Sheet-metal shops that make air ducts line many of them with glass-fibre insulation. Cutting this liner by hand is slow, wastes stock and gives poor elbow cheeks. Dealers who equip such shops want a flatbed gantry cutter that cuts the flat patterns straight from a computer file.

A dealer fits each machine into one customer's bay, often on an uneven floor, and adds his own control cabinet and computer. Power, signals and air must therefore join the machine at one place. The liner comes off a roll at the far end and is pulled out by hand. It is soft and porous, and must not shift while it is cut. Its dust is abrasive. Between jobs, sheet metal gets stacked on the table.

This is a middle-priced machine, built 40 times a year. The maker has a general machine shop with welding, sheet-metal work, machining, printing and painting. Foundries, moulders, extruders, gear cutters and platers supply it.

| Need | Target or limit |
|---|---|
| Liner | 13, 25, 38 and 51 mm thick, up to 1,524 mm wide |
| Length cut in one setting | at least 5,500 mm |
| Roll | up to 500 mm across, core 100 mm |
| Traverse speed | at least 750 mm/s |
| Cut outline | within ±2 mm |
| Floor space, moving parts included | 8.3 × 2.7 m |
| Working height | 800 to 1,000 mm |
| Mass without cabinet | at most 1,400 kg |
| Load on the idle table | 2,200 N over any 1.2 m of its length |
| Floor out of level | up to 25 mm |
| Supply | 230 V single phase, 1,550 W; air at 6 bar |
| Safety | emergency stops at both ends and both sides, to IEC 60204-1; finger gaps to ISO 13857 |

# The design

**What loads the machine**

Glass fibre cuts easily, so speed and accidents size the structure. I take four cases: a stop from full speed, a snag with the tool down, a run into the end stops, and sheet metal on the deck. I estimate the moving energy, motor included, at 35 J for the bridge and 13 J for the carriage. Both are still to be tested.

**Holding and cutting a soft sheet**

Vacuum would leak through porous liner, and a blower doesn't fit the supply: two 400 W axis motors and a 710 W router already take 1,510 W. Instead a domed foot squeezes the liner only where it is being cut. A plain blade drags the sheet and must be turned along every curve. A 6 mm pointed burr at 30,000 rpm cuts in any direction.

The burr passes through the foot and enters artificial turf, whose pile parts and closes again. With a 12 mm ring above it, the foot runs 13 above the turf and the burr stands out 21, so it goes 8 deep. That suits 25 mm liner. Without the ring the figures are 25 and 33, for 38 and 51. For 13 mm liner the down-stop is set 5 lower, and the burr then enters 13 of the 19 mm turf.

The head needs only two heights, so an air cylinder of bore 25 replaces a screw and motor. At 6 bar its rod side gives 0.6 × 412 mm² = 247 N, against about 40 N of head. The 75 mm lift carries the burr 16 clear of 51 mm liner.

**A table that is light and needs no milling**

Side tubes of 100 × 150 × 6 stand on ten legs, with cross members about every 600 mm under 18 mm plywood. A 6 mm steel deck would weigh 13.2 m² × 47 = 620 kg, against about 155 for plywood, and would take the machine past 1,400 kg. Under 2,200 N on one panel, the middle member carries 1.25 × 1,100 = 1,375 N. Over 1,857 mm that is 319 N m, or 22 MPa in a 60 × 60 × 4 tube.

The roll lies on four free rollers above the table's far end, between the paths of the trucks. A separate stand behind, with a 600 mm walkway, would make the machine about 8.57 m long.

**Keeping a two-metre bridge square**

Driving only the left side is cheapest. But the cutter can be 1,840 from the guide rail, and the side rollers are 490 apart, so 0.1 of play becomes 0.38 at the cutter. A second motor on the right would raise the rated load to 1,910 W. I use one motor, a 5:1 right-angle gearbox and a 15 mm cross shaft, with a belt and pinion at each end.

Force available: 1.27 × 5 × 0.9 / 0.0125 = 457 N rated, taken as 450, and 1,350 N peak. The supply allows only 0.85 of the 1.27 N m for starts, which is 306 N, so the bridge reaches full speed in 35 / 306 = 114 mm. A limit or a stop button brakes it at the peak, in 35 / 1,350 = 26 mm. At rated load the shaft twists 2.8 N m × 2.13 m / 398 N m² = 0.015 rad, so the right pinion lags by 0.19 mm. The right upper pulley has a clamp hub and no key, so the bridge can be squared before it is tightened. The hub holds 25 N m, against 16.9 if the whole peak went right.

The two X racks hang teeth down, so dust doesn't settle in them.

**One side leads, the other floats**

An aluminium beam on a steel frame changes by (23 − 12) × 10⁻⁶ × 1,970 × 20 = 0.43 mm over 20 K. So only the left truck is guided, by four rollers gripping a 25 × 25 bar. The right truck rolls on one plain wheel. The guide bars are dowelled end to end and set to a wire, which spares machining a 7.3 m weldment. Two keeper rollers run under the left rack rail and stop the bridge from tipping.

Bare wheels would leave 17 mm open under the left truck and 42 under the right, enough for a finger to be drawn in. So the left truck is closed down to its rails all round: by a plate at each end, a bar over the rack rail and a folded angle beside the mat. A printed box surrounds the right wheel. All of them leave 4 or less. The end plates go on last, since a spanner must first reach the side rollers' eccentrics.

**Beam and carriage**

The beam is an aluminium extrusion, 160 × 80, with thick pads where it is tapped and a ledge for the rack. Even a plain 3.5 mm box of that size would sag only 0.06 mm under a 15 kg carriage.

Four V-wheels grip hardened tracks on the beam's front. Their 70 mm spacing allows a plate only 100 wide, and it costs load capacity. With 450 N at the foot, each wheel sees 450 × 243 / 70 / 2 = 780 N axially. Radially the two worst see 450 × 304 / 70 = 1,950 N, plus 780 from the wedge, so 2,730. The ratings are 1,700 and 5,900. Three times that load, the peak that the drives may still give in a stop, would exceed both, so with the head down the drives must trip at 1 mm of following error. Both loads together take 0.92 of a wheel's capacity at 450 N, but 0.63 at the 306 N that the supply allows.

The Y motor has the same rating and the same limit, through a 5:1 planetary gearbox. Its 306 N covers the foot's 100 N even at a friction of 1.

**End stops**

Each limit trips 40 mm before its buffer. If the drive fails, the X buffers take 35 J in about 15 mm, a peak near 2 × 35 / 0.015 = 4,700 N. The Y buffer takes 13 J in 16 mm, or 1,600 N. It meets a cheek hanging below the motor deck, and a back plate ties both cheeks. Without that plate, the two deck screws would be prised with 1,600 × 89 / 6 = 24 kN.

**Making forty a year**

Tube is sawn and welded, plates are laser-cut or milled, and pins and bushes are turned. Belt guards, hoods and the right wheel's box are nylon powder prints, since a mould wouldn't pay. Only the beam gets a die, which serves about 90 m a year. Racks, V-tracks, sealed bearings, motors, gearboxes, cylinder and router are bought.

**Cables**

Everything enters at one socket on the middle left leg. From mid-table the X carrier has to span only half the stroke. It runs beside the legs, within the bridge's width. The Y carrier rolls in a tray behind the beam. Its bend radius is 7.9 times the thickest cable.

**Assembly and service**

The frame is welded, painted and levelled, then rails, racks and deck go on. The bridge is built on a bench, lowered on to its rails, and only then gets its end guards, keepers and pinions. The carriage runs on from the end, and the head follows. Mesh, belt tension and squareness are set separately. One set screw frees the foot and lays the collet nut open.

**Check against the brief**

- Liner width: met, 1,710 mm of working travel against 1,524.
- Thicknesses: settings exist for all four; cut quality to be tested.
- Sheet held still: not shown; the turf's grip must be tested against the drag of foot and burr.
- Abrasive dust: the bearings of wheels, pinions and cross shaft are sealed; wear of racks, tracks, head guide and cradle rollers to be tested.
- Cut length: met, 6,096 mm against 5,500.
- Roll: met, 1,550 between the cradle arms against 1,524; the four rollers fit 500 across, the inner two the 100 core.
- Speed: met by rating, 847 mm/s against 750, at 3,235 of 5,000 rpm.
- Outline ±2 mm: to be tested.
- Floor space: met, about 7.47 × 2.37 m with stop buttons and cable loop, within 8.3 × 2.7.
- Working height: met, 889 mm, between 800 and 1,000.
- Mass: met by estimate, 1,150 to 1,250 kg of 1,400; to be weighed.
- Idle load: met, 22 MPa, or about 66 at the tube's vent hole, against a yield of 235.
- Floor: met for 25 mm; the feet allow 45 up and 15 down.
- Supply: met by sum, to be measured. The motor ratings and 14 W for signals and encoders add up to 1,524 W, and the 26 W left is only 3% of the axis motors' 800, too little for the losses of the motors and their drives. So the dealer limits both drives to 0.85 N m, except in a stop, and sets his ramps to suit. At full speed each motor then gives 0.85 × 339 = 288 W. With the other 724 W that makes 1,300, and leaves 125 for the losses of each axis.
- Safety: finger gaps missed. The guards of the pinions and trucks leave 4 or less, but the four V-wheels and the two keeper rollers run bare. They too need guards that leave 4 or less at the track or rail. Still to be worked out is how such guards let a spanner reach the eccentrics, which are set with the wheels in place. Four stop buttons are fitted; braking depends on the dealer's cabinet, to be tested.
- Middle price: not costed; to be worked out before release.

There is no suction port, so the shop must deal with dust. I don't accept that, since glass-fibre dust irritates eyes and lungs: the foot needs a lift-off brush skirt round it, with a port for the shop's own extractor, and both the dust caught and the hose's drag on the head must be tested.

Weak spots still open:

- The V-wheels and head guide rely on the following-error trip. It cuts the motors, not the moving energy, so the force of a snag must be worked out; if it exceeds the ratings, the foot needs a break-away mount.
- In a full-speed Y crash the side rollers' journals come close to yield. Their bushes must be made of 42CrMo4, like the pinions.
- One gearbox screw hole ends 3 mm from a truck bolt's thread, less the drill's point. It must be drilled flat-bottomed.
- The long sheet-metal pieces need their edges brushed by hand, which the costing must include.

The model that follows has neither the guards for the V-wheels and keeper rollers nor the suction skirt, and it can't be released until both are drawn in and the weak spots settled.

design.py (build123d, millimetres) builds the pieces and their assembly, and ends with product, the parts list, where each made piece names the folder of its shop programs. Part 1 of 5:

FILE: design.py
"""Flatbed gantry cutter for fibreglass duct liner, long version.

A bridge (X) runs along a welded table on two racks, a carriage (Y) runs along the bridge on V-wheels,
and an air cylinder (Z) lowers a router whose domed foot squeezes the liner on to a turf mat.
"""
import math
from collections import defaultdict
from functools import cache

from build123d import *


L, R = -1, 1  # the datum side and the floating side
LEFT, RIGHT, FRONT, BACK, DOWN, UP = (-1, 0, 0), (1, 0, 0), (0, -1, 0), (0, 1, 0), (0, 0, -1), (0, 0, 1)

# ---- Metric fasteners
PITCH = {3: 0.5, 4: 0.7, 5: 0.8, 6: 1, 8: 1.25, 16: 2}
TAP_DRILL = {3: 2.5, 4: 3.3, 5: 4.2, 6: 5, 8: 6.8, 16: 14}
CLEARANCE = {3: 3.4, 4: 4.5, 5: 5.5, 6: 6.6, 8: 9}
COARSE_CLEARANCE = {5: 5.8, 6: 7}  # ISO 273 coarse, for the long rows of screws in the racks and the track plate
CAP_HEAD = {3: (5.5, 2.5), 4: (7, 3), 5: (8.5, 4), 6: (10, 5), 8: (13, 6)}  # diameter, key
BUTTON_HEAD = {3: (5.7, 2), 4: (7.6, 2.5), 5: (9.5, 3), 6: (10.5, 4), 8: (14, 5)}
NUT_FLATS = {3: 5.5, 4: 7, 6: 10, 8: 13, 16: 24}
SUNK_HEAD = 2.24  # ISO 10642, times the thread
WASHER_T, LARGE_WASHER_T = {6: 1.6, 8: 1.6}, {5: 1.2, 6: 1.6, 8: 2}  # ISO 7089 and ISO 7093
LEAD_IN = 0.5
EDGE_BREAK = 0.3  # brushed on to the cut edges of pieces that are too long to tumble

# ---- Table
TABLE_L = 7315
MAT_TOP, MAT_T, MAT_W, MAT_X, MAT_INSET = 889, 19, 1829, -4, 15
PANEL_T, PANEL_PITCH, PANELS, PANEL_GAP = 18, 1205, 6, 1
PANEL_Y0 = (TABLE_L - PANELS * PANEL_PITCH) / 2
PANEL_SCREW_X, PANEL_SCREW_Y = (-800, 0, 800), 17
FRAME_TOP = MAT_TOP - MAT_T - PANEL_T
TUBE_X = {L: -1007, R: 950}
FRAME_X = (TUBE_X[L] + TUBE_X[R]) / 2
SIDE_TUBE = (100, 150, 6, 9)  # width, height, wall, corner radius
END_TUBE = (40, 80, 4, 8)
CROSS_TUBE = (60, 60, 4, 8)
LEG_TUBE = (100, 100, 5, 10)
TUBE_CAP_T, VENT_D = 5, 7
SIDE_Y0 = END_TUBE[0] + TUBE_CAP_T
SIDE_L = TABLE_L / 2 - SIDE_Y0  # each side is butt welded from two lengths and ground flush
END_L = TUBE_X[R] - TUBE_X[L] + SIDE_TUBE[0] - 2 * TUBE_CAP_T
END_Z = MAT_TOP - MAT_T - END_TUBE[1] / 2
CROSS_L = TUBE_X[R] - TUBE_X[L] - SIDE_TUBE[0]
LEG_PITCH, LEG_Z0, TIE_Z = 1700, 80, 250
LEG_Y = [TABLE_L / 2 + k * LEG_PITCH for k in range(-2, 3)]
LEG_L = FRAME_TOP - SIDE_TUBE[1] - LEG_Z0
STRETCHER_L = LEG_PITCH - LEG_TUBE[1]
LEG_PLATE, LEG_PLATE_T = 116, 20
FRAME_LEFT = TUBE_X[L] - SIDE_TUBE[0] / 2

# ---- Stock, and its cradle at the far end
LINER_W, LINER_L, LINER_T, LINER_X, KERF = 1480, 4800, 25, 103, 4
ROLL_D, ROLL_CORE, ROLL_X, ROLL_Y = 500, 100, 80, 7000
CRADLE_BAR_D, CRADLE_BAR_L, CRADLE_SPAN, CRADLE_Z, CRADLE_T = 30, 1550, 370, 1005, 8  # takes a roll 1524 wide
CRADLE_NEST, CRADLE_AXLE_D = 110, 14  # the two low rollers lie closer than the bare core
ROLL_Z = CRADLE_Z + math.sqrt((ROLL_D + CRADLE_BAR_D) ** 2 - CRADLE_SPAN ** 2) / 2
CRADLE_BARS = [(y / 2, ROLL_Z - CRADLE_Z - math.sqrt((ROLL_D + CRADLE_BAR_D) ** 2 - y ** 2) / 2)
               for y in (-CRADLE_SPAN, -CRADLE_NEST, CRADLE_NEST, CRADLE_SPAN)]

# ---- Travel and pose
OVERTRAVEL = 40  # from a limit sensor's trip to the buffer; the bridge brakes from full speed in 26
X_TRAVEL, Y_TRAVEL, Z_TRAVEL = 6096 + 2 * OVERTRAVEL, 1710 + 2 * OVERTRAVEL, 75  # from stop to stop
X_HOME, GANTRY_Y, CARRIAGE_X = 165, 2205, -552

# ---- Racks and rails
MODULE, PINION_TEETH, PRESSURE_ANGLE, BACKLASH = 1.25, 20, 20, 0.12
PINION_R, TOOTH_PITCH = MODULE * PINION_TEETH / 2, math.pi * MODULE
RACK, RACK_TEETH, RACK_HOLE, RACK_SCREWS, RACK_SCREW_PITCH = 15, 570, 5, 12, 200  # square section; hole from its back
RACK_L = RACK_TEETH * TOOTH_PITCH
RACK_HOLES = [RACK_L / 2 + (k - (RACK_SCREWS - 1) / 2) * RACK_SCREW_PITCH for k in range(RACK_SCREWS)]  # one close to each end
MESH = RACK - MODULE + PINION_R  # from a rack's back to its pinion's axis
RAIL_Y, X_RACKS = 132, 3
RAIL_SCREWS, RAIL_END, GUIDE_RAIL_HOLE = 5, 44, 7
GUIDE_RAIL = (-985, 25, 25, 0, 4, 1704)  # centre, width, height, screw line from the centre, number of bars, their length
RACK_RAIL = {L: (-1050, 50, 25, 10, X_RACKS, RACK_L), R: (985, 40, 12, -7, X_RACKS, RACK_L)}  # the left one is shimmed level with the guide rail, within 0.1
RAIL_TOP = {s: FRAME_TOP + RACK_RAIL[s][2] for s in (L, R)}
RACK_X = {s: RACK_RAIL[s][0] + s * (RACK_RAIL[s][1] + RACK) / 2 for s in (L, R)}
RACK_DROP = 1  # set at each screw with a step gauge that stands on the rail which the wheel runs on
PINION_Z = {s: RAIL_TOP[s] - RACK_DROP - MESH for s in (L, R)}
POST_T, POST_BUFFER_Z, X_BUFFER = 20, 83, (40, 50)  # two buffers take the 35 J of the bridge in 15 of their 35 stroke
POST_OFFSET = {L: (20, 20), R: (66, 20)}  # front and rear, from the tube's middle; the lowered foot passes the front ones

# ---- Beam; y from its front face, z from its axis
BEAM_L, BEAM_H, BEAM_D, BEAM_X, BEAM_Z = 2286, 160, 80, -55, 1136  # depth
BEAM_WALL, BEAM_PAD, BEAM_BOSS, BEAM_R = 3.5, 9, 13, 3
BEAM_CAP_T, CAP_SCREW_INSET = 6, 7
LEDGE_W, LEDGE_T, LEDGE_Z = 11, 10, 62  # carries the Y rack
STRIP_H, TRACK_PLATE_H, TRACK_PLATE_T = 56, 75, 18
STRIP_PITCH, STRIP_SCREWS, STRIP_ROW = 148, 16, 19
STRIP_HOLES = [((k - (STRIP_SCREWS - 1) / 2) * STRIP_PITCH, STRIP_ROW * (-1) ** k) for k in range(STRIP_SCREWS)]
TRACK_W, TRACK_T, TRACK_HOLE = 15.9, 6.35, 5.5  # size 2 V-guide track, 90 degrees
TRACK_HOLES = [k * STRIP_PITCH / 2 for k in range(1 - STRIP_SCREWS, STRIP_SCREWS)]
TRACK_SLOT = 7  # under the screw's head
TRACK_Y = TRACK_T / 2 - TRACK_PLATE_T
V_WHEEL_D, V_WHEEL_W, V_WHEEL_BORE, V_WHEEL_ROOT, V_WHEEL_HUB = 45.8, 15.9, 12, 19.05, 19  # size 3 V-guide wheel: 5900 N radial, 1700 N axial
Y_RACK_X0 = BEAM_X - RACK_L / 2
Y_BUFFER, Y_BUFFER_Y, Y_BUFFER_Z, BUFFER_BLOCK = (25, 30), 73, 20, (42, 14, 28)  # takes the 13 J of the carriage in 16 of its 21 stroke

# ---- Trucks; y from the front plate's face, z from the underside
TRUCK_TUBE, TRUCK_X, TRUCK_L = (100, 150, 5, 1), 990, {L: 520, R: 230}
TRUCK_W, TRUCK_H, TRUCK_WALL, _ = TRUCK_TUBE
TRUCK_Z = BEAM_Z - BEAM_H / 2 - TRUCK_H
END_PLATE_T, END_SPIGOT, TIE_X, TIE_D = 6, 3, 32, 12
TIE_DRAW = 1  # the tie bars end short of the front plate, so that their screws clamp the tube
BOLT_X, BEAM_BOLT_Y, DOWEL_Y, SOLE_BOLT_Y = 33, (27, 58), 44, (44, 478)
DOWEL_L, DOWEL_SEAT = 14, 7.98  # tight on ISO 2338 8 m6
WHEEL_Y, WHEEL_W, AXLE_Z = {L: (72, 410), R: (72,)}, 42, 16
WHEEL_D = {s: 2 * (TRUCK_Z + AXLE_Z - RAIL_TOP[s]) for s in (L, R)}
SHAFT_D, BEARING_D, BEARING_W, INNER_RING_D = 15, 32, 9, 21  # bearing 6002
COLLAR_D, SPACER_L, SPACER_BORE, AXLE_THREAD = 20, WHEEL_W - 2 * BEARING_W, 15.25, 16
SLIP, TIGHT = 0.02, 0.01  # off and on a shaft's diameter
BEARING_SEAT, WHEEL_SEAT = BEARING_D - 0.02, BEARING_D - 0.08  # N7 in aluminium, tighter in acetal
SOLE_T, SOLE_W = 12, 182
SOLE_WINDOW = (70, 200)
ROLLER_D, ROLLER_W, ROLLER_BORE, ROLLER_STAND, ROLLER_Y = 24, 11, 8, 19, (15, 505)  # track roller LR50/8
KEEPER_ROLLER_D, KEEPER_ROLLER_W, KEEPER_ROLLER_BORE, KEEPER_STAND = 32, 14, 10, 17  # track roller LR5200, its screw well clear of the welded side tube
BUSH_D, BUSH_FLATS, ECCENTRIC = 20, 17, 0.75
SMALL_SPIGOT, SPIGOT, SPIGOT_THREAD, JOURNAL_THREAD = 12, 15, 12, 10
KEEPER_X, KEEPER_W, KEEPER_T, KEEPER_SCREW = -114, 40, 16, 11
KEEPER_Y, KEEPER_L, FRONT_KEEPER_Y, FRONT_KEEPER_L = 450, 150, 21, 74
X_SENSOR = (-62, 310)
GUARD_GAP = 3  # over the rails and the side tube; no finger enters a slot of 4 (ISO 13857)
GUARD_FLOOR, GUARD_EDGE = FRAME_TOP + GUARD_GAP - TRUCK_Z, {s: RAIL_TOP[s] + GUARD_GAP - TRUCK_Z for s in (L, R)}
END_GUARD_T, END_GUARD_SCREW, SIDE_GUARD_T, SIDE_GUARD_SCREW = 5, (-35, 42), 3, (90, 260, 430)
FENCE_X, FENCE_W, FENCE_SCREW = -48, 12, (30, 260, 490)  # passes between the limit dogs and the sole's bolts
WHEEL_GUARD_T, WHEEL_GUARD_WALL, WHEEL_GUARD_SCREW = 3, 4, (34, (42.5, 110))
SENSOR_L, SENSOR_GAP, DOG_L, DOG_W, DOG_H, DOG_SCREW = 40, 1, 80, 12, 5, 12

# ---- Pinion arms; x outward from the rack's middle, y and z from the pinion's axis; stations count to the rear
TEETH_FROM, TEETH_TO = -6, 7
ARM_X, ARM_W, ARM_TAIL_W, ARM_R, ARM_NOSE_H, ARM_NOSE_L, SHIM_T = 12.5, 30, 15, 21, 16, 38, 1.5
ARM_CLAMP, ARM_PIVOT, ARM_CLAMP_HOLE, ARM_JACK = 42, 76, 11, -30
HANGER_X, HANGER_T, HANGER_UNDER = ARM_X + ARM_TAIL_W, 12, 24
LIP_SCREW_Y, HANGER_BOLT_Y, HANGER_BOLT_Z = (-24, 12, 62), (48, 120), 24
X_NIP_GUARD, X_NIP_SCREW, X_NIP_GAP = (62, 20), 24, 4  # length, and depth under the axis; no finger enters a slot of 4 (ISO 13857)
PULLEY_X, PULLEY_L, PULLEY_TEETH, BELT_PITCH, BELT_W, BELT_T = ARM_X + ARM_W + 2 * SHIM_T, 28, 24, 5, 15, 2  # HTD 5M
PULLEY_R = PULLEY_TEETH * BELT_PITCH / math.tau - 0.57
SHAFT_END = 74
KEY_W, KEY_L, KEY_DEPTH, KEY_X = 5, 20, 3, 62  # DIN 6885 A
HUB_KEYWAY, KEYSEAT_W = 2.3, KEY_W - 0.03  # P9

# ---- Cross shaft behind the beam
CROSS_Y, CROSS_Z = 146, 1090
PINION_Y = {L: WHEEL_Y[L][0] + 10, R: WHEEL_Y[R][0]}  # under the front wheels, so that each keeps its depth in the rack on its own rail
BELT_L = {L: 620, R: 650}
BELT_SPAN = {s: math.hypot(CROSS_Y - PINION_Y[s], CROSS_Z - PINION_Z[s]) for s in (L, R)}
BELT_SLACK = {s: BELT_L[s] - PULLEY_TEETH * BELT_PITCH - 2 * BELT_SPAN[s] for s in (L, R)}
IDLER_D, IDLER_W, IDLER_HUB_L, IDLER_AT, IDLER_SLOT = 32, 18, 20, 110, 28  # the slot takes up 0 to 6.5 of belt
IDLER_FREE = PULLEY_R + BELT_T + IDLER_D / 2
IDLER_SET = {s: IDLER_FREE - math.sqrt(2 * BELT_SLACK[s] * IDLER_AT * (1 - IDLER_AT / BELT_SPAN[s])) for s in (L, R)}
CROSS_ENDS = [RACK_X[s] + s * SHAFT_END for s in (L, R)]
GUARD_W, GUARD_H, GUARD_WALL, GUARD_BACK_T, GUARD_BULGE = 58, 35, 2, 5, 22
GUARD_X, GUARD_WELL, GUARD_BACK_Y, GUARD_BACK_Z = HANGER_X + HANGER_T + GUARD_BACK_T, (36, 4), (-5, 30), 34
SHAFT_RING_L, SHAFT_RING_SCREW = 17, 13
BLOCK_X, BLOCK_T, BLOCK_H, BLOCK_FOOT, BLOCK_BOLT = (-360, 340, 1040), 14, 66, 12, 27
GEARBOX_X, GEARBOX_W, GEARBOX_H, GEARBOX_FOOT, GEARBOX_BOLT = -1060, 60, 64, 8, 38
PAD_T = CROSS_Y - BEAM_D - GEARBOX_H / 2 - GEARBOX_FOOT
CROSS_KEYS = [RACK_X[L] - KEY_X, GEARBOX_X]

# ---- Servo motor with its encoder
MOTOR_D, MOTOR_L, MOTOR_FLANGE, MOTOR_FLANGE_T, MOTOR_BOLT = 86, 96, 86, 10, 34.8  # NEMA 34
MOTOR_PILOT, MOTOR_SHAFT_D, MOTOR_SHAFT_L = 73, 14, 28  # NEMA 34
RING_D, RING_T, HOOD_H, HOOD_WALL = 92, 6, 62, 2.5
RING_SCREW_R, HOOD_SCREW_R, ENCODER_SCREW_R, HOOD_SEAT = 34, 39, 23, 7

# ---- Carriage; x from the spindle, y from the beam's face, z from the beam's axis
PLATE_W, PLATE_T, PLATE_Y, PLATE_Z = 100, 12, -33, (-118, 212)
PLATE_FRONT = PLATE_Y - PLATE_T
V_WHEEL_X, V_WHEEL_Z = 35, STRIP_H / 2 + TRACK_W + V_WHEEL_ROOT
V_STAND = TRACK_Y - V_WHEEL_W / 2 - PLATE_Y
DECK_W, DECK_T, DECK_TOP, DECK_SCREW_X = 176, 12, 201, 31
CHEEK_Y, CHEEK_T, CHEEK_Z = (50, 178), 8, 92
CHEEK_SCREW_Y, BACK_SCREW_Z, TOW_SCREW_Y = (62, 162), (115, 175), (104, 164)
BACK_T, BACK_TOP = 6, 220
GUSSET_X, GUSSET_T, GUSSET_L, GUSSET_TOE, GUSSET_SCREW_Y, GUSSET_SCREW_Z = 44, 12, 82, 20, (-8, 26), (101, 157)
Y_DRIVE = (33, BEAM_D + MESH)
Y_PINION_Z = LEDGE_Z + RACK / 2
SWING_T, SWING_BACK, PIVOT, SWING_CLAMPS, JACK_X, JACK_L = 12, 44, 70, ((-13, 55), (10, -56)), 37, 40
REDUCER_D, REDUCER_L, REDUCER_PILOT, REDUCER_PCD, REDUCER_SHAFT_L, SUN_D = 80, 84, 50, 70, 35, 16
QUILL_D, QUILL_L, QUILL_FLANGE, QUILL_FLANGE_T = 56, 114, 84, 8
NIP_GUARD_H, NIP_FLOOR, NIP_GAP, NIP_SCREW_R = 29, 3, 2, 22
COUPLING_D, COUPLING_L, COUPLING_Z, COUPLING_SCREW, QUILL_WINDOW = 28, 50, 177, 13, 9
TOW_T, TOW_X, Y_SENSOR = 5, (66, 178), (76, 73)

# ---- Tool slide
GUIDE_W, GUIDE_H, GUIDE_L, GUIDE_Z = 15, 10, 190, -19  # MGN15 rail
GUIDE_HOLES = [40 * k for k in range(-2, 3)]
GUIDE_BLOCK, GUIDE_BLOCK_Z, GUIDE_BLOCK_HOLES = (32, 42, 16), (-86, -26), (25, 20)  # MGN15C
SLIDE_W, SLIDE_T, SLIDE_L = 90, 12, 180
SLIDE_Y = PLATE_FRONT - GUIDE_BLOCK[2]
SLIDE_SCREW_X, CLAMP_SCREW_X = 33, 18
YOKE_T, YOKE_FRONT = 20, -109
SHELF_Z, SHELF_T, SHELF_FRONT, SHELF_SCREW_X = 168, 12, -112, 31
CYLINDER_W, CYLINDER_BORE, CYLINDER_BOLT, ROD_D, STROKE = 40, 25, 13, 10, 80  # ISO 21287; 5 of the stroke are spare for setting the depth
CYLINDER_Y, CYLINDER_Z, CYLINDER_L = -69, 150, 39 + STROKE
SEAT_W, SEAT_T, SEAT_SCREW_X = 58, 12, 22
STOP_ROD_Y, STOP_ROD_L = -99, 390
SPINDLE_Y, ROUTER_D, ROUTER_CAP_D, ROUTER_L, ROUTER_CAP_L = -149, 65, 75, 172, 46
ROUTER_RIBS, ROUTER_CAP_RIBS = (48, 56, 64), (10, 18, 26)  # grooves round the body and its cap
REACH = SLIDE_Y - SLIDE_T - SPINDLE_Y
CLAMP_D, CLAMP_H, CLAMP_TAIL, EAR_W, EAR_L, PINCH_Y, SLIT = 78, 40, 54, 22, 57, 49.5, 2
HOLDER_T, HOLDER_BORE, FOOT_PILOT_L, FOOT_SCREW_Z, FOOT_SCREW_L = 12, 50, 8, 5, 12
FOOT_PILOT = HOLDER_BORE - 3 * SLIP
AIR_WAY = (30, 4)  # lets the router's cooling air out to both sides
FOOT_D, FOOT_H, FOOT_RING_H, DOME_H = 80, 30, 12, 26
FOOT_ROOM, FOOT_HOLE = (34, 24), 7.5
DOME_R = ((FOOT_D / 2) ** 2 + DOME_H ** 2) / (2 * DOME_H)
FOOT_TIP = BEAM_Z - SLIDE_L - HOLDER_T - FOOT_RING_H - FOOT_H
CUTTER_D, CUTTER_L, CUTTER_FLUTES, COLLET_D, CUT_DEPTH = 6, 60, 35, 6.35, 8  # depth into the turf
NOSE_D, NOSE_END, COLLET_CONE, COLLET_L = 14, -30, (8.5, 11), 13  # the collet chuck, M14 x 1

# ---- Electrics
BOX_Y, BOX_W, BOX_H, BOX_T = 180, 150, 134, 8  # the bright plate outboard of the left truck
BOX_X = -TRUCK_W / 2 - 1 - BOX_W / 2
BOX_FOOT_X, COVER, COVER_WALL, COVER_SCREWS = (12, 52), (146, 128, 46), 2.5, (132, 114)
GLAND_X, GLAND_Z = 46, (-44, -22, 0, 22, 44)
BOARD, BOARD_X, BOARD_HOLES, STANDOFF_L = (70, 96, 1.6), -22, (60, 86), 8
TRAY_T, BEND_RATIO = 1.5, 1.5  # inside radius over thickness
X_TRAY, X_TRAY_L, X_TRAY_SCREW = (130, 70, 50), LEG_PITCH - 2, (24, 56)  # width, inner and outer wall
SHAFT_GUARD, SHAFT_GUARD_Z = (100, 30, 36), -10  # width, flange, apron
SHAFT_GUARD_SCREWS, SHAFT_GUARD_SLOT, FLANGE_SCREW_Z = [-960 + 400 * k for k in range(6)], 8, 18
Y_TRAY, Y_TRAY_X, Y_TRAY_L, Y_TRAY_SCREW_Z = (110, 60, 30), 40, 2090, 47  # width, inner and outer wall
X_CHAIN_X, Y_CHAIN_Y, X_TOW = -1127, BEAM_D + SHAFT_GUARD[0] + Y_TRAY[0] / 2, (96, 100)
CABLE_SHELF, CABLE_SHELF_Y, CABLE_SHELF_T = (76, 30, 125), (350, 490), 3  # height, foot, shelf; its ends on the left truck
CARRIER_SIDE, CARRIER_H, CARRIER_BAND, X_CARRIER_R = 41, 28, 14, 75  # a cable carrier
BRACKET_H, BRACKET_L, COMB_L, SLEEVE_L = 15, 18, 10, 10  # its end brackets
X_ANCHOR_Y, GLIDE_D, GLIDE_L, GLIDE_HUB, GLIDE_Y = LEG_Y[2] - 35, 48, 120, 50, LEG_Y[2] - 27
LANES, LANE_WINDOW = [7 * (k - 4) for k in range(9)], (50, 70)  # where the cables lie side by side
X_TOW_Z = TRUCK_Z - SOLE_T - KEEPER_L - TOW_T - CARRIER_H / 2
X_LOOP_Z = (X_TOW_Z - 2 * X_CARRIER_R, X_TOW_Z)
X_TRAY_Z = (X_LOOP_Z[0] - CARRIER_H / 2 - TRAY_T, X_TOW_Z - CARRIER_H / 2 - TRAY_T - 4)  # the front troughs carry the lower run, the rear ones the upper
GLIDE_Z = X_TRAY_Z[1] + TRAY_T + 1 - GLIDE_D / 2
Y_LOOP_Z = (TRUCK_Z + TRUCK_H + TRAY_T + CARRIER_H / 2, BEAM_Z + CHEEK_Z - TOW_T - SLEEVE_L - CARRIER_H / 2)  # radius 63, 7.9 times the thickest cable
X_LOOP_Y, Y_LOOP_X = (X_HOME + GANTRY_Y) / 2 + KEEPER_Y - 120, (Y_TRAVEL / 2 + CARRIAGE_X) / 2 + TOW_X[1] + 15  # each bend moves half as far as its axis
EARTH_Z, TRUCK_EARTHS, HEAD_EARTH = 380, ((-5, 380), (20, 380)), (62, 135)  # the earth screws
PLUG_X, PLUG_Y = 26, (-32, -19, -6, 7, 27)
INLET_Z, INLET_BOLT, STOP_BUTTON_X, STOP_BUTTON_BOLT, TRUCK_BUTTON_Z = 480, (56, 96), 880, 39, 40


# ======================================================================== features

STANDING, HANGING = (Align.CENTER, Align.CENTER, Align.MIN), (Align.CENTER, Align.CENTER, Align.MAX)


def facing(way, *points):
    """Places at the points, with their z axis out of the face."""
    return [Location(Plane(point, z_dir=way)) for point in points]


def frame_at(point, x_dir, z_dir):
    return Location(Plane(point, x_dir=x_dir, z_dir=z_dir))


def corners(w, h):
    return [(i * w / 2, j * h / 2) for i in (-1, 1) for j in (-1, 1)]


def on_circle(r, count, start=0):
    return [(r * math.cos(a), r * math.sin(a)) for a in (math.radians(start + 360 * k / count) for k in range(count))]


def bore(places, d, depth):
    with Locations(*places):
        Cylinder(d / 2, depth, align=HANGING, mode=Mode.SUBTRACT)


def bevel(places, d, mouth):
    with Locations(*places):
        Cone(d / 2, mouth / 2, (mouth - d) / 2, align=HANGING, mode=Mode.SUBTRACT)


def seat(places, d, depth):
    """An H7 bore with a lead-in."""
    bore(places, d, depth)
    bevel(places, d, d + 2 * LEAD_IN)


def blind_thread(places, d, depth):
    bore(places, d, depth)
    bore(places, TAP_DRILL[d], depth + 3 * PITCH[d])


def counterbore(places, d, depth):
    bore(places, CLEARANCE[d], depth)
    bore(places, CAP_HEAD[d][0] + 1, d + 0.5)


def countersink(places, d, depth):
    bore(places, CLEARANCE[d], depth)
    bevel(places, CLEARANCE[d], SUNK_HEAD * d)


def slot(places, length, width, depth):
    """Each lies along the x axis of its place."""
    for place in places:
        with BuildSketch(Plane(place)) as sketch:
            SlotOverall(length, width)
        extrude(sketch.sketch, -depth, mode=Mode.SUBTRACT)


def keyseat(places):
    """The places lie on the shaft's surface, with x along it."""
    slot(places, KEY_L, KEYSEAT_W, KEY_DEPTH)


def block(x, y, z, mode=Mode.ADD):
    with Locations((x[0], y[0], z[0])):
        Box(x[1] - x[0], y[1] - y[0], z[1] - z[0], align=Align.MIN, mode=mode)


def boss(places, d, height):
    with Locations(*places):
        Cylinder(d / 2, height, align=STANDING)


def outline(points, radius=0, plane=Plane.XY):
    """A polygon with rounded corners; a third number gives a corner a radius of its own."""
    with BuildSketch(plane) as sketch:
        with BuildLine():
            Polyline([p[:2] for p in points], close=True)
        make_face()
        for x, y, r in ((*p, radius)[:3] for p in points):
            if r:
                fillet(sketch.vertices().sort_by_distance((x, y, 0))[0], r)
    return sketch.sketch


def turned(profile, mode=Mode.ADD):
    """Revolves (diameter, z) corners about Z; a third number chamfers that corner."""
    with BuildSketch(Plane.XZ) as sketch:
        with BuildLine():
            Polyline([(p[0] / 2, p[1]) for p in profile], close=True)
        make_face()
        for d, z, size in (p for p in profile if len(p) == 3):
            chamfer(sketch.vertices().sort_by_distance((d / 2, z, 0))[0], size)
    revolve(sketch.sketch, Axis.Z, mode=mode)


def hexagon(flats, z, height, mode=Mode.ADD):
    with BuildSketch(Plane.XY.offset(z)) as sketch:
        RegularPolygon(flats / 2, 6, major_radius=False)
    extrude(sketch.sketch, height, mode=mode)


def tube_section(section, plane):
    w, h, wall, r = section
    with BuildSketch(plane) as sketch:
        RectangleRounded(w, h, r)
        if r > wall:
            RectangleRounded(w - 2 * wall, h - 2 * wall, r - wall, mode=Mode.SUBTRACT)
        else:
            Rectangle(w - 2 * wall, h - 2 * wall, mode=Mode.SUBTRACT)
    return sketch.sketch


def cut_edges(strip, axis, t):
    """Both sides of the rim of a strip of thickness t, folded along that axis."""
    near, *sides, far = strip.faces().sort_by(axis)
    rim = [near, far, *(face for face in sides if abs(min(e.length for e in face.edges()) - t) < 0.01)]
    return [e for face in rim for e in face.edges() if abs(e.length - t) > 0.01]


def pinion_teeth():
    """Involute teeth about Z, one of them centred on +X."""
    alpha = math.radians(PRESSURE_ANGLE)
    base, tip, root = PINION_R * math.cos(alpha), PINION_R + MODULE, PINION_R - 1.25 * MODULE

    def flank(r, tooth, side):
        roll = math.acos(base / max(r, base))
        half = (TOOTH_PITCH / 2 - BACKLASH) / (2 * PINION_R) + math.tan(alpha) - alpha - math.tan(roll) + roll
        angle = math.tau * tooth / PINION_TEETH + side * half
        return r * math.cos(angle), r * math.sin(angle)

    with BuildSketch(Plane.XY.offset(TEETH_FROM)) as sketch:
        with BuildLine():
            for k in range(PINION_TEETH):
                ThreePointArc([flank(r, k, -1) for r in (base, PINION_R, tip)])
                Line(flank(tip, k, -1), flank(tip, k, 1))
                ThreePointArc([flank(r, k, 1) for r in (tip, PINION_R, base)])
                Polyline(flank(base, k, 1), flank(root, k, 1), flank(root, k + 1, -1), flank(base, k + 1, -1))
        make_face()
    extrude(sketch.sketch, TEETH_TO - TEETH_FROM, dir=UP)


# ======================================================================== table

def rail_places(sizes):
    count, length = sizes[4:]
    return [Pos(sizes[0], RAIL_Y + X_RACKS * RACK_L / 2 + (k - count / 2) * length, FRAME_TOP) for k in range(count)]


def rail_screws(sizes):
    pitch = round((sizes[5] - 2 * RAIL_END) / (RAIL_SCREWS - 1))
    return facing(UP, *[(sizes[3], RAIL_END + k * pitch, sizes[2]) for k in range(RAIL_SCREWS)])


def side_tube(side, half):
    """Along Y from the middle of its top front edge; tapped for the rails, and the left rear one for the raised troughs."""
    y0 = SIDE_Y0 + half * SIDE_L
    rails = [RACK_RAIL[side]] + [GUIDE_RAIL] * (side == L)
    screws = [(at * hole).position for sizes in rails for at in rail_places(sizes) for hole in rail_screws(sizes)]
    with BuildPart() as p:
        extrude(tube_section(SIDE_TUBE, Plane((0, 0, -SIDE_TUBE[1] / 2), RIGHT, FRONT)), SIDE_L, dir=BACK)
        bore(facing(UP, *[(v.X - TUBE_X[side], v.Y - y0, 0) for v in screws if 0 < v.Y - y0 < SIDE_L]), 6, SIDE_TUBE[2])
        if side == L and half:
            bore([Pos(TRAY_T - TUBE_X[L], -y0, -FRAME_TOP) * at * hole for at in TROUGHS[2:] for hole in X_TRAY_SCREWS], 5, SIDE_TUBE[2])
    return p.part


def make_left_front_tube():
    return side_tube(L, 0)


def make_left_rear_tube():
    return side_tube(L, 1)


def make_right_front_tube():
    return side_tube(R, 0)


def make_right_rear_tube():
    return side_tube(R, 1)


def plain_tube(section, length):
    """Along X about its middle, with a vent for welding underneath."""
    with BuildPart() as p:
        extrude(tube_section(section, Plane.YZ), length / 2, both=True)
        bore(facing(DOWN, (0, 0, -section[1] / 2)), VENT_D, section[2])
    return p.part


@cache
def make_end_tube():
    """Tapped in front for a stop button, vented behind."""
    w, _, wall, _ = END_TUBE
    with BuildPart() as p:
        extrude(tube_section(END_TUBE, Plane.YZ), END_L / 2, both=True)
        bore(facing(BACK, (0, w / 2, 0)), VENT_D, wall)
        bore(facing(FRONT, *[(k * STOP_BUTTON_BOLT - STOP_BUTTON_X - FRAME_X, -w / 2, 0) for k in (-1, 1)]), 4, wall)
    return p.part


@cache
def make_leg():
    return plain_tube(LEG_TUBE, LEG_L)


def on_leg(points):
    """Places on a leg's outer face, each from its offset along the table and its height."""
    return facing(UP, *[(z - LEG_Z0 - LEG_L / 2, y, LEG_TUBE[1] / 2) for y, z in points])


@cache
def make_trough_leg():
    with BuildPart() as p:
        add(make_leg())
        bore(on_leg([(s * ((LEG_PITCH - X_TRAY_L) / 2 + X_TRAY_SCREW[0]), X_TRAY_Z[0] + X_TRAY_SCREW[1]) for s in (-1, 1)]), 5, LEG_TUBE[2])
    return p.part


def make_inlet_leg():
    with BuildPart() as p:
        add(make_trough_leg())
        bore(on_leg([(y, INLET_Z + z) for y, z in corners(*INLET_BOLT)] + [(0, EARTH_Z)]), 5, LEG_TUBE[2])
        bore(on_leg([(GLIDE_Y - LEG_Y[2], GLIDE_Z)]), 8, LEG_TUBE[2])
    return p.part


@cache
def make_stretcher():
    return plain_tube(CROSS_TUBE, STRETCHER_L)


@cache
def make_cross_tie():
    return plain_tube(CROSS_TUBE, CROSS_L)


@cache
def make_deck_bearer():
    """The cross member under a joint of the deck, tapped for both panels."""
    holes = [(x + MAT_X - FRAME_X, s * PANEL_SCREW_Y, CROSS_TUBE[1] / 2) for x in PANEL_SCREW_X for s in (-1, 1)]
    with BuildPart() as p:
        add(make_cross_tie())
        bore(facing(UP, *holes), 4, CROSS_TUBE[2])
    return p.part


def tube_cap(section):
    with BuildPart() as p:
        with BuildSketch():
            RectangleRounded(section[0], section[1], section[3])
        extrude(amount=TUBE_CAP_T)
    return p.part


@cache
def make_side_cap():
    return tube_cap(SIDE_TUBE)


@cache
def make_end_cap():
    return tube_cap(END_TUBE)


@cache
def make_leg_plate():
    with BuildPart() as p:
        with BuildSketch():
            RectangleRounded(LEG_PLATE, LEG_PLATE, 12)
        extrude(amount=LEG_PLATE_T)
        bore(facing(DOWN, (0, 0, 0)), 16, LEG_PLATE_T)
    return p.part


@cache
def make_stop_post():
    """Stands beside the rail and holds a buffer over it."""
    with BuildPart() as p:
        extrude(outline([(-49, 0, 0), (-19, 0, 0), (-19, 40), (21, 60), (21, 104), (-49, 104)], 6), POST_T, dir=UP)
        bore(facing(UP, (0, POST_BUFFER_Z, POST_T)), 8, POST_T)
    return p.part


@cache
def make_cradle_arm():
    """Welded behind the rear tube, it reaches forward over the mat; origin midway between the outer rollers."""
    rear, bar = TABLE_L - ROLL_Y, CRADLE_SPAN / 2
    heel, under = END_Z - 32 - CRADLE_Z, MAT_TOP + 10 - CRADLE_Z
    shape = [(rear, heel, 0), (rear + 50, heel), (rear + 50, -70), (bar + 20, 20), (bar - 20, 20), (bar - 60, -50),
             (60 - bar, -50), (20 - bar, 20), (-20 - bar, 20), (-20 - bar, under), (rear, under)]
    with BuildPart() as p:
        extrude(outline(shape, 10), CRADLE_T, dir=UP)
        bore(facing(UP, *[(*at, CRADLE_T) for at in CRADLE_BARS]), CLEARANCE[8], CRADLE_T)
    return p.part


def tapped_bar(d, length, thread):
    with BuildPart() as p:
        Cylinder(d / 2, length)
        blind_thread(facing(UP, (0, 0, length / 2)) + facing(DOWN, (0, 0, -length / 2)), thread, 2.5 * thread)
    return p.part


PANEL_SCREWS = facing(UP, *[(x, s * (PANEL_PITCH / 2 - PANEL_SCREW_Y), PANEL_T) for x in PANEL_SCREW_X for s in (-1, 1)])


@cache
def make_deck_panel():
    with BuildPart() as p:
        Box(MAT_W, PANEL_PITCH - PANEL_GAP, PANEL_T, align=STANDING)
        countersink(PANEL_SCREWS, 4, PANEL_T)
    return p.part


DOG_SCREWS = facing(UP, (-DOG_SCREW, 0, DOG_H), (DOG_SCREW, 0, DOG_H))
X_DOG_Y = [X_HOME + X_TRAVEL / 2 + s * (X_TRAVEL / 2 - OVERTRAVEL + DOG_L / 2) + X_SENSOR[1] for s in (-1, 1)]


@cache
def make_limit_dog():
    """Keeps a limit sensor tripped from the end of the working travel to the end of the buffer's stroke."""
    with BuildPart() as p:
        with BuildSketch():
            RectangleRounded(DOG_L, DOG_W, 2)
        extrude(amount=DOG_H)
        countersink(DOG_SCREWS, 4, DOG_H)
    return p.part


def rail(sizes, rack_side):
    """Bright bar along Y, from the middle of its lower front edge."""
    x, w, h = sizes[:3]
    with BuildPart() as p:
        block((-w / 2, w / 2), (0, sizes[5]), (0, h))
        countersink(rail_screws(sizes), 6, h)
        blind_thread(facing((rack_side, 0, 0), *[(rack_side * w / 2, y, h - RACK_DROP - RACK_HOLE) for y in RACK_HOLES]), 5, 12)
        if rack_side == L:
            stations = [(y + k * DOG_SCREW - RAIL_Y) % RACK_L for y in X_DOG_Y for k in (-1, 1)]
            blind_thread(facing(UP, *[(X_SENSOR[0] - TRUCK_X - x, y, h) for y in stations]), 4, 10)
    return p.part


@cache
def make_guide_rail():
    """The datum: four bars of one drawn lot, dowelled end to end. The screws have play, so that the run is set to a wire before they are tightened."""
    _, w, h, _, _, length = GUIDE_RAIL
    with BuildPart() as p:
        block((-w / 2, w / 2), (0, length), (0, h))
        counterbore(rail_screws(GUIDE_RAIL), 6, h)
        bore(rail_screws(GUIDE_RAIL), GUIDE_RAIL_HOLE, h)
        seat(facing(BACK, (0, length, h / 2)), DOWEL_SEAT, DOWEL_L / 2 + 2)
        seat(facing(FRONT, (0, 0, h / 2)), 8 + SLIP, DOWEL_L / 2 + 2)
    return p.part


@cache
def make_left_rack_rail():
    return rail(RACK_RAIL[L], L)


@cache
def make_right_rail():
    return rail(RACK_RAIL[R], R)


TROUGHS = [Pos(FRAME_LEFT, y - LEG_PITCH / 2, X_TRAY_Z[y > LEG_Y[2]]) for y in LEG_Y[1:]]
BRACKET_HOLES = facing(UP, *[(k * CARRIER_SIDE, BRACKET_L / 2, 0) for k in (-1, 1)])
X_ANCHOR = Pos(X_CHAIN_X - FRAME_LEFT, X_ANCHOR_Y - TROUGHS[1].position.Y, TRAY_T)
X_TRAY_SCREWS = facing(LEFT, *[(-TRAY_T, s * (X_TRAY_L / 2 - X_TRAY_SCREW[0]), X_TRAY_SCREW[1]) for s in (-1, 1)])


def trough(sizes, length, screws, d, anchor):
    """A channel along Y for a cable carrier; origin on the outer corner of the wall that it hangs by."""
    (w, inner, outer), t, r = sizes, TRAY_T, BEND_RATIO * TRAY_T
    shape = [(0, inner), (-t, inner), (-t, t, r), (t - w, t, r), (t - w, outer), (-w, outer), (-w, 0, r + t), (0, 0, r + t)]
    with BuildPart() as p:
        extrude(outline(shape, 0, Plane.XZ), length / 2, both=True)
        chamfer(cut_edges(p.part, Axis.Y, t), EDGE_BREAK)
        bore(screws, CLEARANCE[d], t)
        bore([anchor * at for at in BRACKET_HOLES], CLEARANCE[4], t)
    return p.part


@cache
def make_cable_trough():
    return trough(X_TRAY, X_TRAY_L, X_TRAY_SCREWS, 5, X_ANCHOR)


def make_glide_bar():
    """Leads the upper run of the X carrier on to the raised troughs, so that no more than 1570 of it hangs free."""
    with BuildPart() as p:
        turned([(0, 0), (GLIDE_D, 0, 1), (GLIDE_D, GLIDE_L, 1), (0, GLIDE_L)])
        bore(facing(UP, (0, 0, GLIDE_L)), CAP_HEAD[8][0] + 3, GLIDE_L - GLIDE_HUB)
        Hole(CLEARANCE[8] / 2)
    return p.part


# ======================================================================== bridge

CAP_HOLES = corners(BEAM_D - 2 * CAP_SCREW_INSET, BEAM_H - 2 * CAP_SCREW_INSET)
PAD_HOLES = corners(2 * GEARBOX_BOLT, 2 * BLOCK_BOLT)
BUFFER_BLOCK_X = Y_TRAVEL / 2 + DECK_W / 2 + CHEEK_T + Y_BUFFER[1]
BUFFER_BLOCK_HOLES = (21, 34)
Y_DOG_X = [s * (Y_TRAVEL / 2 - OVERTRAVEL + DOG_L / 2) + Y_SENSOR[0] for s in (L, R)]


def beam_section():
    """A box with thick pads where it is tapped, and a ledge for the rack."""
    d, h, w, pad, b = BEAM_D, BEAM_H / 2, BEAM_WALL, BEAM_PAD, BEAM_BOSS
    skin = [(0, -h), (d, -h), (d, LEDGE_Z - LEDGE_T, 2), (d + LEDGE_W, LEDGE_Z - LEDGE_T, 1), (d + LEDGE_W, LEDGE_Z, 0.5),
            (d, LEDGE_Z, 0), (d, h, 1), (0, h)]
    void = [(b, pad - h), (d - b, pad - h), (d - b, b - h), (d - w, b - h), (d - w, -33), (d - pad, -28), (d - pad, 15), (d - w, 20),
            (d - w, h - b), (d - b, h - b), (d - b, h - w), (b, h - w), (b, h - b), (w, h - b),
            (w, 31), (pad, 26), (pad, -26), (w, -31), (w, b - h), (b, b - h)]
    return outline(skin, BEAM_R, Plane.YZ) - outline(void, 1.5, Plane.YZ)


def make_beam():
    """Extrusion along X; origin in the middle of its front face."""
    h, shaft_z = BEAM_H / 2, CROSS_Z - BEAM_Z
    mounts = [x - BEAM_X for x in (*BLOCK_X, GEARBOX_X - GEARBOX_BOLT, GEARBOX_X + GEARBOX_BOLT)]
    trucks = [s * TRUCK_X + k * BOLT_X - BEAM_X for s in (L, R) for k in (-1, 1)]
    on_top = [s * (BUFFER_BLOCK_X + x) for s in (L, R) for x in BUFFER_BLOCK_HOLES]
    with BuildPart() as p:
        extrude(beam_section(), BEAM_L / 2, both=True)
        bore(facing(FRONT, *[(x, 0, z) for x, z in STRIP_HOLES]), 6, BEAM_PAD)
        bore(facing(DOWN, *[(x, y, -h) for x in trucks for y in BEAM_BOLT_Y]), 6, BEAM_PAD)
        bore(facing(DOWN, *[(x, DOWEL_Y, -h) for x in trucks]), DOWEL_SEAT, BEAM_PAD)
        bore(facing(BACK, *[(x, BEAM_D, shaft_z + BLOCK_BOLT) for x in mounts]), 6, BEAM_PAD)
        bore(facing(BACK, *[(x, BEAM_D, shaft_z - BLOCK_BOLT) for x in mounts]), 6, 13)
        bore(facing(BACK, *[(x, BEAM_D, shaft_z - BLOCK_BOLT) for x in mounts]), TAP_DRILL[6], 16)
        bore(facing(BACK, *[(x - BEAM_X, BEAM_D, SHAFT_GUARD_Z + FLANGE_SCREW_Z) for x in SHAFT_GUARD_SCREWS]), 5, BEAM_PAD)
        bore(facing(DOWN, *[(Y_RACK_X0 + x - BEAM_X, BEAM_D + RACK_HOLE, LEDGE_Z - LEDGE_T) for x in RACK_HOLES]), 5, LEDGE_T)
        bore(facing(UP, *[(x - BEAM_X, Y_BUFFER_Y, h) for x in on_top]), 5, BEAM_BOSS)
        bore(facing(UP, *[(x + k * DOG_SCREW - BEAM_X, Y_SENSOR[1], h) for x in Y_DOG_X for k in (-1, 1)]), 4, BEAM_BOSS)
        for s in (L, R):
            blind_thread(facing((s, 0, 0), *[(s * BEAM_L / 2, BEAM_D / 2 + y, z) for y, z in CAP_HOLES]), 5, 12)
    return p.part


CAP_SCREWS = facing(UP, *[(x, y, BEAM_CAP_T) for x, y in CAP_HOLES])


@cache
def make_beam_cap():
    with BuildPart() as p:
        with BuildSketch():
            RectangleRounded(BEAM_D, BEAM_H, BEAM_R)
        extrude(amount=BEAM_CAP_T)
        bore(CAP_SCREWS, CLEARANCE[5], BEAM_CAP_T)
    return p.part


STRIP_SEATS = facing(UP, *[(x, y, TRACK_PLATE_T) for x, y in STRIP_HOLES])


def make_track_plate():
    """The bright strip; a rebate along each edge locates a V-track."""
    h, s, floor = TRACK_PLATE_H / 2, STRIP_H / 2, TRACK_PLATE_T - TRACK_T
    shape = [(-h, 0), (h, 0), (h, floor), (s, floor), (s, TRACK_PLATE_T), (-s, TRACK_PLATE_T), (-s, floor), (-h, floor)]
    with BuildPart() as p:
        extrude(outline(shape, 0, Plane.YZ), BEAM_L / 2, both=True)
        chamfer(p.faces().filter_by(Axis.X).edges(), EDGE_BREAK)
        counterbore(STRIP_SEATS, 6, TRACK_PLATE_T)
        bore(STRIP_SEATS, COARSE_CLEARANCE[6], TRACK_PLATE_T)
        bore(facing(UP, *[(x, k * (s + TRACK_HOLE), floor) for x in TRACK_HOLES for k in (-1, 1)]), 4, floor)
    return p.part


BUFFER_BLOCK_SCREWS = facing(UP, *[(x, 0, BUFFER_BLOCK[2]) for x in BUFFER_BLOCK_HOLES])


@cache
def make_buffer_block():
    length, w, h = BUFFER_BLOCK
    with BuildPart() as p:
        with BuildSketch():
            RectangleRounded(length, w, 2, align=(Align.MIN, Align.CENTER))
        extrude(amount=h)
        counterbore(BUFFER_BLOCK_SCREWS, 5, h)
        blind_thread(facing(LEFT, (0, 0, Y_BUFFER_Z)), 6, 11.5)
    return p.part


BLOCK_BASE = BEAM_D - CROSS_Y
BLOCK_SCREWS = facing(RIGHT, *[(BLOCK_BASE + BLOCK_FOOT, s * BLOCK_BOLT, -BLOCK_T / 2) for s in (-1, 1)])


@cache
def make_bearing_block():
    """Holds the cross shaft off the back of the beam; origin at the mouth of the bearing seat."""
    x0, x1, h, neck = BLOCK_BASE, BLOCK_BASE + BLOCK_FOOT, BLOCK_H / 2, 12
    with BuildPart() as p:
        with BuildSketch() as sketch:
            add(outline([(x0, -h, 1), (x1, -h, 2), (x1, -neck), (0, -neck, 0), (0, neck, 0), (x1, neck), (x1, h, 2), (x0, h, 1)], 7))
            Circle(ARM_R)
            fillet(sketch.vertices().filter_by(lambda v: -ARM_R < v.X < 0), 8)
        extrude(amount=-BLOCK_T)
        seat(facing(UP, (0, 0, 0)), BEARING_SEAT, BEARING_W)
        bore(facing(UP, (0, 0, 0)), BEARING_D - 4, BLOCK_T)
        bore(BLOCK_SCREWS, CLEARANCE[6], BLOCK_FOOT)
    return p.part


def make_gearbox_pad():
    with BuildPart() as p:
        with BuildSketch():
            RectangleRounded(2 * GEARBOX_BOLT + 14, BLOCK_H, 5)
            RectangleRounded(2 * GEARBOX_BOLT - 16, BLOCK_H - 20, 10, mode=Mode.SUBTRACT)
        extrude(amount=PAD_T)
        bore(facing(UP, *[(x, y, PAD_T) for x, y in PAD_HOLES]), CLEARANCE[6], PAD_T)
    return p.part


CROSS_KEYSEATS = [frame_at((x, 0, SHAFT_D / 2), RIGHT, UP) for x in CROSS_KEYS]


def make_cross_shaft():
    """Ground bar along X, with keyseats for the left pulley and the gearbox."""
    with BuildPart() as p:
        boss(facing(RIGHT, (CROSS_ENDS[0], 0, 0)), SHAFT_D - SLIP, CROSS_ENDS[1] - CROSS_ENDS[0])
        chamfer(p.edges().filter_by(GeomType.CIRCLE), 2 * LEAD_IN)
        keyseat(CROSS_KEYSEATS)
    return p.part


BEAM_BOLTS = facing(DOWN, *[(k * BOLT_X, y, TRUCK_H - TRUCK_WALL) for k in (-1, 1) for y in BEAM_BOLT_Y])
CABLE_SHELF_AT = frame_at((TRUCK_WALL - TRUCK_W / 2, 0, TRUCK_H), BACK, RIGHT)
CABLE_SHELF_SEATS = facing(BACK, *[(x, CABLE_SHELF_T, FLANGE_SCREW_Z) for x in (CABLE_SHELF_Y[0] + 20, CABLE_SHELF_Y[1] - 20)])
CABLE_TIE_HOLES = facing(BACK, *[(at.position.X, CABLE_SHELF[0], -CABLE_SHELF[2] / 2) for at in CABLE_SHELF_SEATS])
SOLE_BOLTS = [(k * BOLT_X, y) for y in SOLE_BOLT_Y for k in (-1, 1)]
ROLLER_X = {k: GUIDE_RAIL[0] + TRUCK_X + k * (GUIDE_RAIL[1] + ROLLER_D) / 2 for k in (L, R)}
ROLLER_SPIGOTS = [(ROLLER_X[k], y + ECCENTRIC * (k == L)) for y in ROLLER_Y for k in (L, R)]


def wheel_windows(side):
    with BuildSketch() as sketch:
        with Locations(*[(0, y) for y in WHEEL_Y[side]]):
            RectangleRounded(WHEEL_W + 6, WHEEL_D[side] + 6, 6)
    return sketch.sketch


def truck_section():
    return tube_section(TRUCK_TUBE, Plane((0, END_PLATE_T, TRUCK_H / 2), RIGHT, FRONT))


def truck(side):
    """Box tube along Y; the wheels look out of windows underneath."""
    w, wall = TRUCK_W / 2, TRUCK_WALL
    with BuildPart() as p:
        extrude(truck_section(), TRUCK_L[side] - 2 * END_PLATE_T, dir=BACK)
        extrude(wheel_windows(side), wall, mode=Mode.SUBTRACT)
        bore(BEAM_BOLTS, CLEARANCE[6], wall)
        bore(facing(DOWN, *[(k * BOLT_X, y, 0) for k in (-1, 1) for y in BEAM_BOLT_Y]), 11, wall)  # for the driver
        seat(facing(UP, (-BOLT_X, DOWEL_Y, TRUCK_H)), 8 + SLIP, wall)
        seat(facing(UP, (BOLT_X, DOWEL_Y, TRUCK_H)), 8.4, wall)  # play for the jigs' error, and to square the truck
        seat(facing((-side, 0, 0), *[(-side * w, y, AXLE_Z) for y in WHEEL_Y[side]]), COLLAR_D, wall)
        bore(facing((side, 0, 0), *[(side * w, y, AXLE_Z) for y in WHEEL_Y[side]]), SHAFT_D, wall)
        if side == L:
            bore(facing(DOWN, *[(x, y, 0) for x, y in SOLE_BOLTS]), CLEARANCE[8], wall)
            bore(facing(DOWN, *[(x, y, 0) for x, y in ROLLER_SPIGOTS]), CLEARANCE[6], wall)
            bore([CABLE_SHELF_AT * at for at in CABLE_SHELF_SEATS], 5, CABLE_SHELF_T + wall)
            bore(facing(UP, *[(x, y, TRUCK_H) for x, y in TRUCK_EARTHS]), 5, wall)
        else:
            bore(facing(RIGHT, *[(w, PINION_Y[R] + y, HANGER_BOLT_Z) for y in HANGER_BOLT_Y]), CLEARANCE[8], wall)
            bore(WHEEL_GUARD_SCREWS, 4, WHEEL_GUARD_T + wall)
    return p.part


def make_left_truck():
    return truck(L)


def make_right_truck():
    return truck(R)


TIE_SCREWS = facing(UP, (-TIE_X, 0, END_PLATE_T), (TIE_X, 0, END_PLATE_T))
TIE_L = {s: TRUCK_L[s] - 2 * (END_PLATE_T + END_SPIGOT) - TIE_DRAW for s in (L, R)}


@cache
def make_truck_plate():
    """Its spigot enters the tube; two tie bars draw the front and the rear plate together."""
    with BuildPart() as p:
        with BuildSketch():
            RectangleRounded(TRUCK_W, TRUCK_H - 0.4, 1.5)
        extrude(amount=END_PLATE_T)
        with BuildSketch():
            RectangleRounded(TRUCK_W - 2 * TRUCK_WALL - 0.4, TRUCK_H - 2 * TRUCK_WALL - 0.4, 4)
        extrude(amount=-END_SPIGOT)
        bore(TIE_SCREWS, CLEARANCE[5], END_PLATE_T + END_SPIGOT)
    return p.part


TRUCK_BUTTON = Pos(0, -TRUCK_BUTTON_Z, END_PLATE_T)

@cache
def make_rear_truck_plate():
    """Tapped for a stop button."""
    with BuildPart() as p:
        add(make_truck_plate())
        bore([TRUCK_BUTTON * Pos(k * STOP_BUTTON_BOLT, 0) for k in (-1, 1)], 4, END_PLATE_T + END_SPIGOT)
    return p.part


@cache
def make_long_tie_bar():
    return tapped_bar(TIE_D, TIE_L[L], 5)


@cache
def make_short_tie_bar():
    return tapped_bar(TIE_D, TIE_L[R], 5)


def wheel(d):
    """Its web lies trapped between two bearings that the axle clamps, so it can't walk off them when warm."""
    w, web = WHEEL_W / 2, SPACER_L / 2
    with BuildPart() as p:
        turned([(WHEEL_SEAT, -w, LEAD_IN), (d, -w, 4), (d, w, 4), (WHEEL_SEAT, w, LEAD_IN), (WHEEL_SEAT, web),
                (BEARING_D - 4, web), (BEARING_D - 4, -web), (WHEEL_SEAT, -web)])
    return p.part


@cache
def make_left_wheel():
    return wheel(WHEEL_D[L])


def make_right_wheel():
    return wheel(WHEEL_D[R])


@cache
def make_axle():
    """Its head passes the inner wall; a screw in the small end draws bearings and spacers against the outer wall."""
    end, head = 0.5 - TRUCK_W / 2, TRUCK_W / 2 + 2
    with BuildPart() as p:
        turned([(0, end), (SHAFT_D - SLIP, end, 1), (SHAFT_D - SLIP, WHEEL_W / 2), (COLLAR_D - SLIP, WHEEL_W / 2, LEAD_IN),
                (COLLAR_D - SLIP, head, 1), (0, head)])
        blind_thread(facing(DOWN, (0, 0, end)), 8, AXLE_THREAD)
    return p.part


@cache
def make_spacer():
    with BuildPart() as p:
        turned([(SPACER_BORE, 0), (COLLAR_D, 0, 0.3), (COLLAR_D, SPACER_L, 0.3), (SPACER_BORE, SPACER_L)])
    return p.part


LIP_X = RACK_X[L] + TRUCK_X - HANGER_X - HANGER_T / 2
LIP_SCREWS = facing(UP, *[(LIP_X, PINION_Y[L] + y, 0) for y in LIP_SCREW_Y])
KEEPER_SCREWS = facing(UP, (0, -KEEPER_SCREW, 0), (0, KEEPER_SCREW, 0))
BOX_SCREWS = facing(DOWN, *[(BOX_X + x, BOX_Y + BOX_T / 2, -SOLE_T) for x in BOX_FOOT_X])
FENCE_SCREWS = facing(DOWN, *[(FENCE_X, y, GUARD_EDGE[L]) for y in FENCE_SCREW])
SIDE_GUARD_SCREWS = facing(RIGHT, *[(TRUCK_W / 2 + SIDE_GUARD_T, y, -SOLE_T / 2) for y in SIDE_GUARD_SCREW])
TRUCK_ENDS = ((FRONT, 0), (BACK, TRUCK_L[L]))
WHEEL_GUARD_SCREWS = facing(DOWN, *[(k * WHEEL_GUARD_SCREW[0], y, -WHEEL_GUARD_T) for k in (-1, 1) for y in WHEEL_GUARD_SCREW[1]])


def make_sole():
    """Under the left truck: carries the side rollers, the lip, the keepers, the guards and the board plate."""
    x1, length = TRUCK_W / 2, TRUCK_L[L]
    with BuildPart() as p:
        with BuildSketch():
            add(outline([(x1 - SOLE_W, 0), (x1, 0), (x1, length), (x1 - SOLE_W, length)], 2))
            add(wheel_windows(L), mode=Mode.SUBTRACT)
            with Locations((0, sum(WHEEL_Y[L]) / 2)):
                RectangleRounded(*SOLE_WINDOW, 12, mode=Mode.SUBTRACT)
        extrude(amount=-SOLE_T)
        bore(facing(UP, *[(x, y, 0) for x, y in SOLE_BOLTS]), CLEARANCE[8], SOLE_T)
        seat(facing(DOWN, *[(x, y, -SOLE_T) for x, y in ROLLER_SPIGOTS]), SMALL_SPIGOT, SOLE_T)
        bore(LIP_SCREWS, CLEARANCE[6], SOLE_T)
        bore([Pos(KEEPER_X, y) * at for y in (FRONT_KEEPER_Y, KEEPER_Y) for at in KEEPER_SCREWS], CLEARANCE[8], SOLE_T)
        bore(BOX_SCREWS, CLEARANCE[4], SOLE_T)
        bore(facing(UP, (*X_SENSOR, 0)), 8, SOLE_T)  # M8 x 1
        bore(FENCE_SCREWS, 4, -GUARD_EDGE[L])
        blind_thread(facing(RIGHT, *[(x1, y, -SOLE_T / 2) for y in SIDE_GUARD_SCREW]), 4, 8)
        for way, y in TRUCK_ENDS:
            blind_thread(facing(way, *[(x, y, -SOLE_T / 2) for x in END_GUARD_SCREW]), 4, 10)
    return p.part


GUIDE_SIDES = [GUIDE_RAIL[0] + TRUCK_X + k * (GUIDE_RAIL[1] / 2 + GUARD_GAP) for k in (-1, 1)]


@cache
def make_end_guard():
    """Closes an end of the left truck down to the rails, so that no finger reaches its wheels and side rollers."""
    low, high, top, outer, inner = GUARD_FLOOR, GUARD_EDGE[L], -0.5, FENCE_X - FENCE_W / 2, TRUCK_W / 2
    groove, (x0, x1) = RACK_RAIL[L][0] + TRUCK_X + RACK_RAIL[L][1] / 2 + GUARD_GAP, GUIDE_SIDES
    shape = [(outer, high), (groove, high), (groove, low), (x0, low), (x0, high), (x1, high), (x1, low), (inner, low), (inner, top), (outer, top)]
    with BuildPart() as p:
        extrude(outline(shape, 1, Plane.XZ), END_GUARD_T / 2, both=True)
        bore(facing(BACK, *[(x, END_GUARD_T / 2, -SOLE_T / 2) for x in END_GUARD_SCREW]), CLEARANCE[4], END_GUARD_T)
    return p.part


def make_side_guard():
    """A folded angle beside the mat; its floor passes under the inner side rollers."""
    x, t, low, edge = TRUCK_W / 2, SIDE_GUARD_T, GUARD_FLOOR, GUIDE_SIDES[1]
    r = BEND_RATIO * t
    with BuildPart() as p:
        extrude(outline([(edge, low), (x + t, low, r + t), (x + t, -1), (x, -1), (x, low + t, r), (edge, low + t)], 0, Plane.XZ),
                TRUCK_L[L], dir=BACK)
        bore(SIDE_GUARD_SCREWS, CLEARANCE[4], t)
    return p.part


def make_fence_bar():
    """Closes the gap between the sole and the left rack rail."""
    with BuildPart() as p:
        block((FENCE_X - FENCE_W / 2, FENCE_X + FENCE_W / 2), (0, TRUCK_L[L]), (GUARD_EDGE[L], -SOLE_T))
        countersink(FENCE_SCREWS, 4, -SOLE_T - GUARD_EDGE[L])
    return p.part


def make_wheel_guard():
    """Boxes in the right wheel under its truck."""
    y, w, half, t = WHEEL_Y[R][0], WHEEL_W / 2 + 2, WHEEL_D[R] / 2 + 1, WHEEL_GUARD_WALL
    flange, ends = TRUCK_W / 2 - 8, (y - half - t, y + half + t)
    with BuildPart() as p:
        block((-flange, flange), ends, (-WHEEL_GUARD_T, 0))
        block((-w - t, w + t), ends, (GUARD_EDGE[R], 0))
        block((-w, w), (y - half, y + half), (GUARD_EDGE[R], 0), Mode.SUBTRACT)
        bore(WHEEL_GUARD_SCREWS, CLEARANCE[4], WHEEL_GUARD_T)
    return p.part
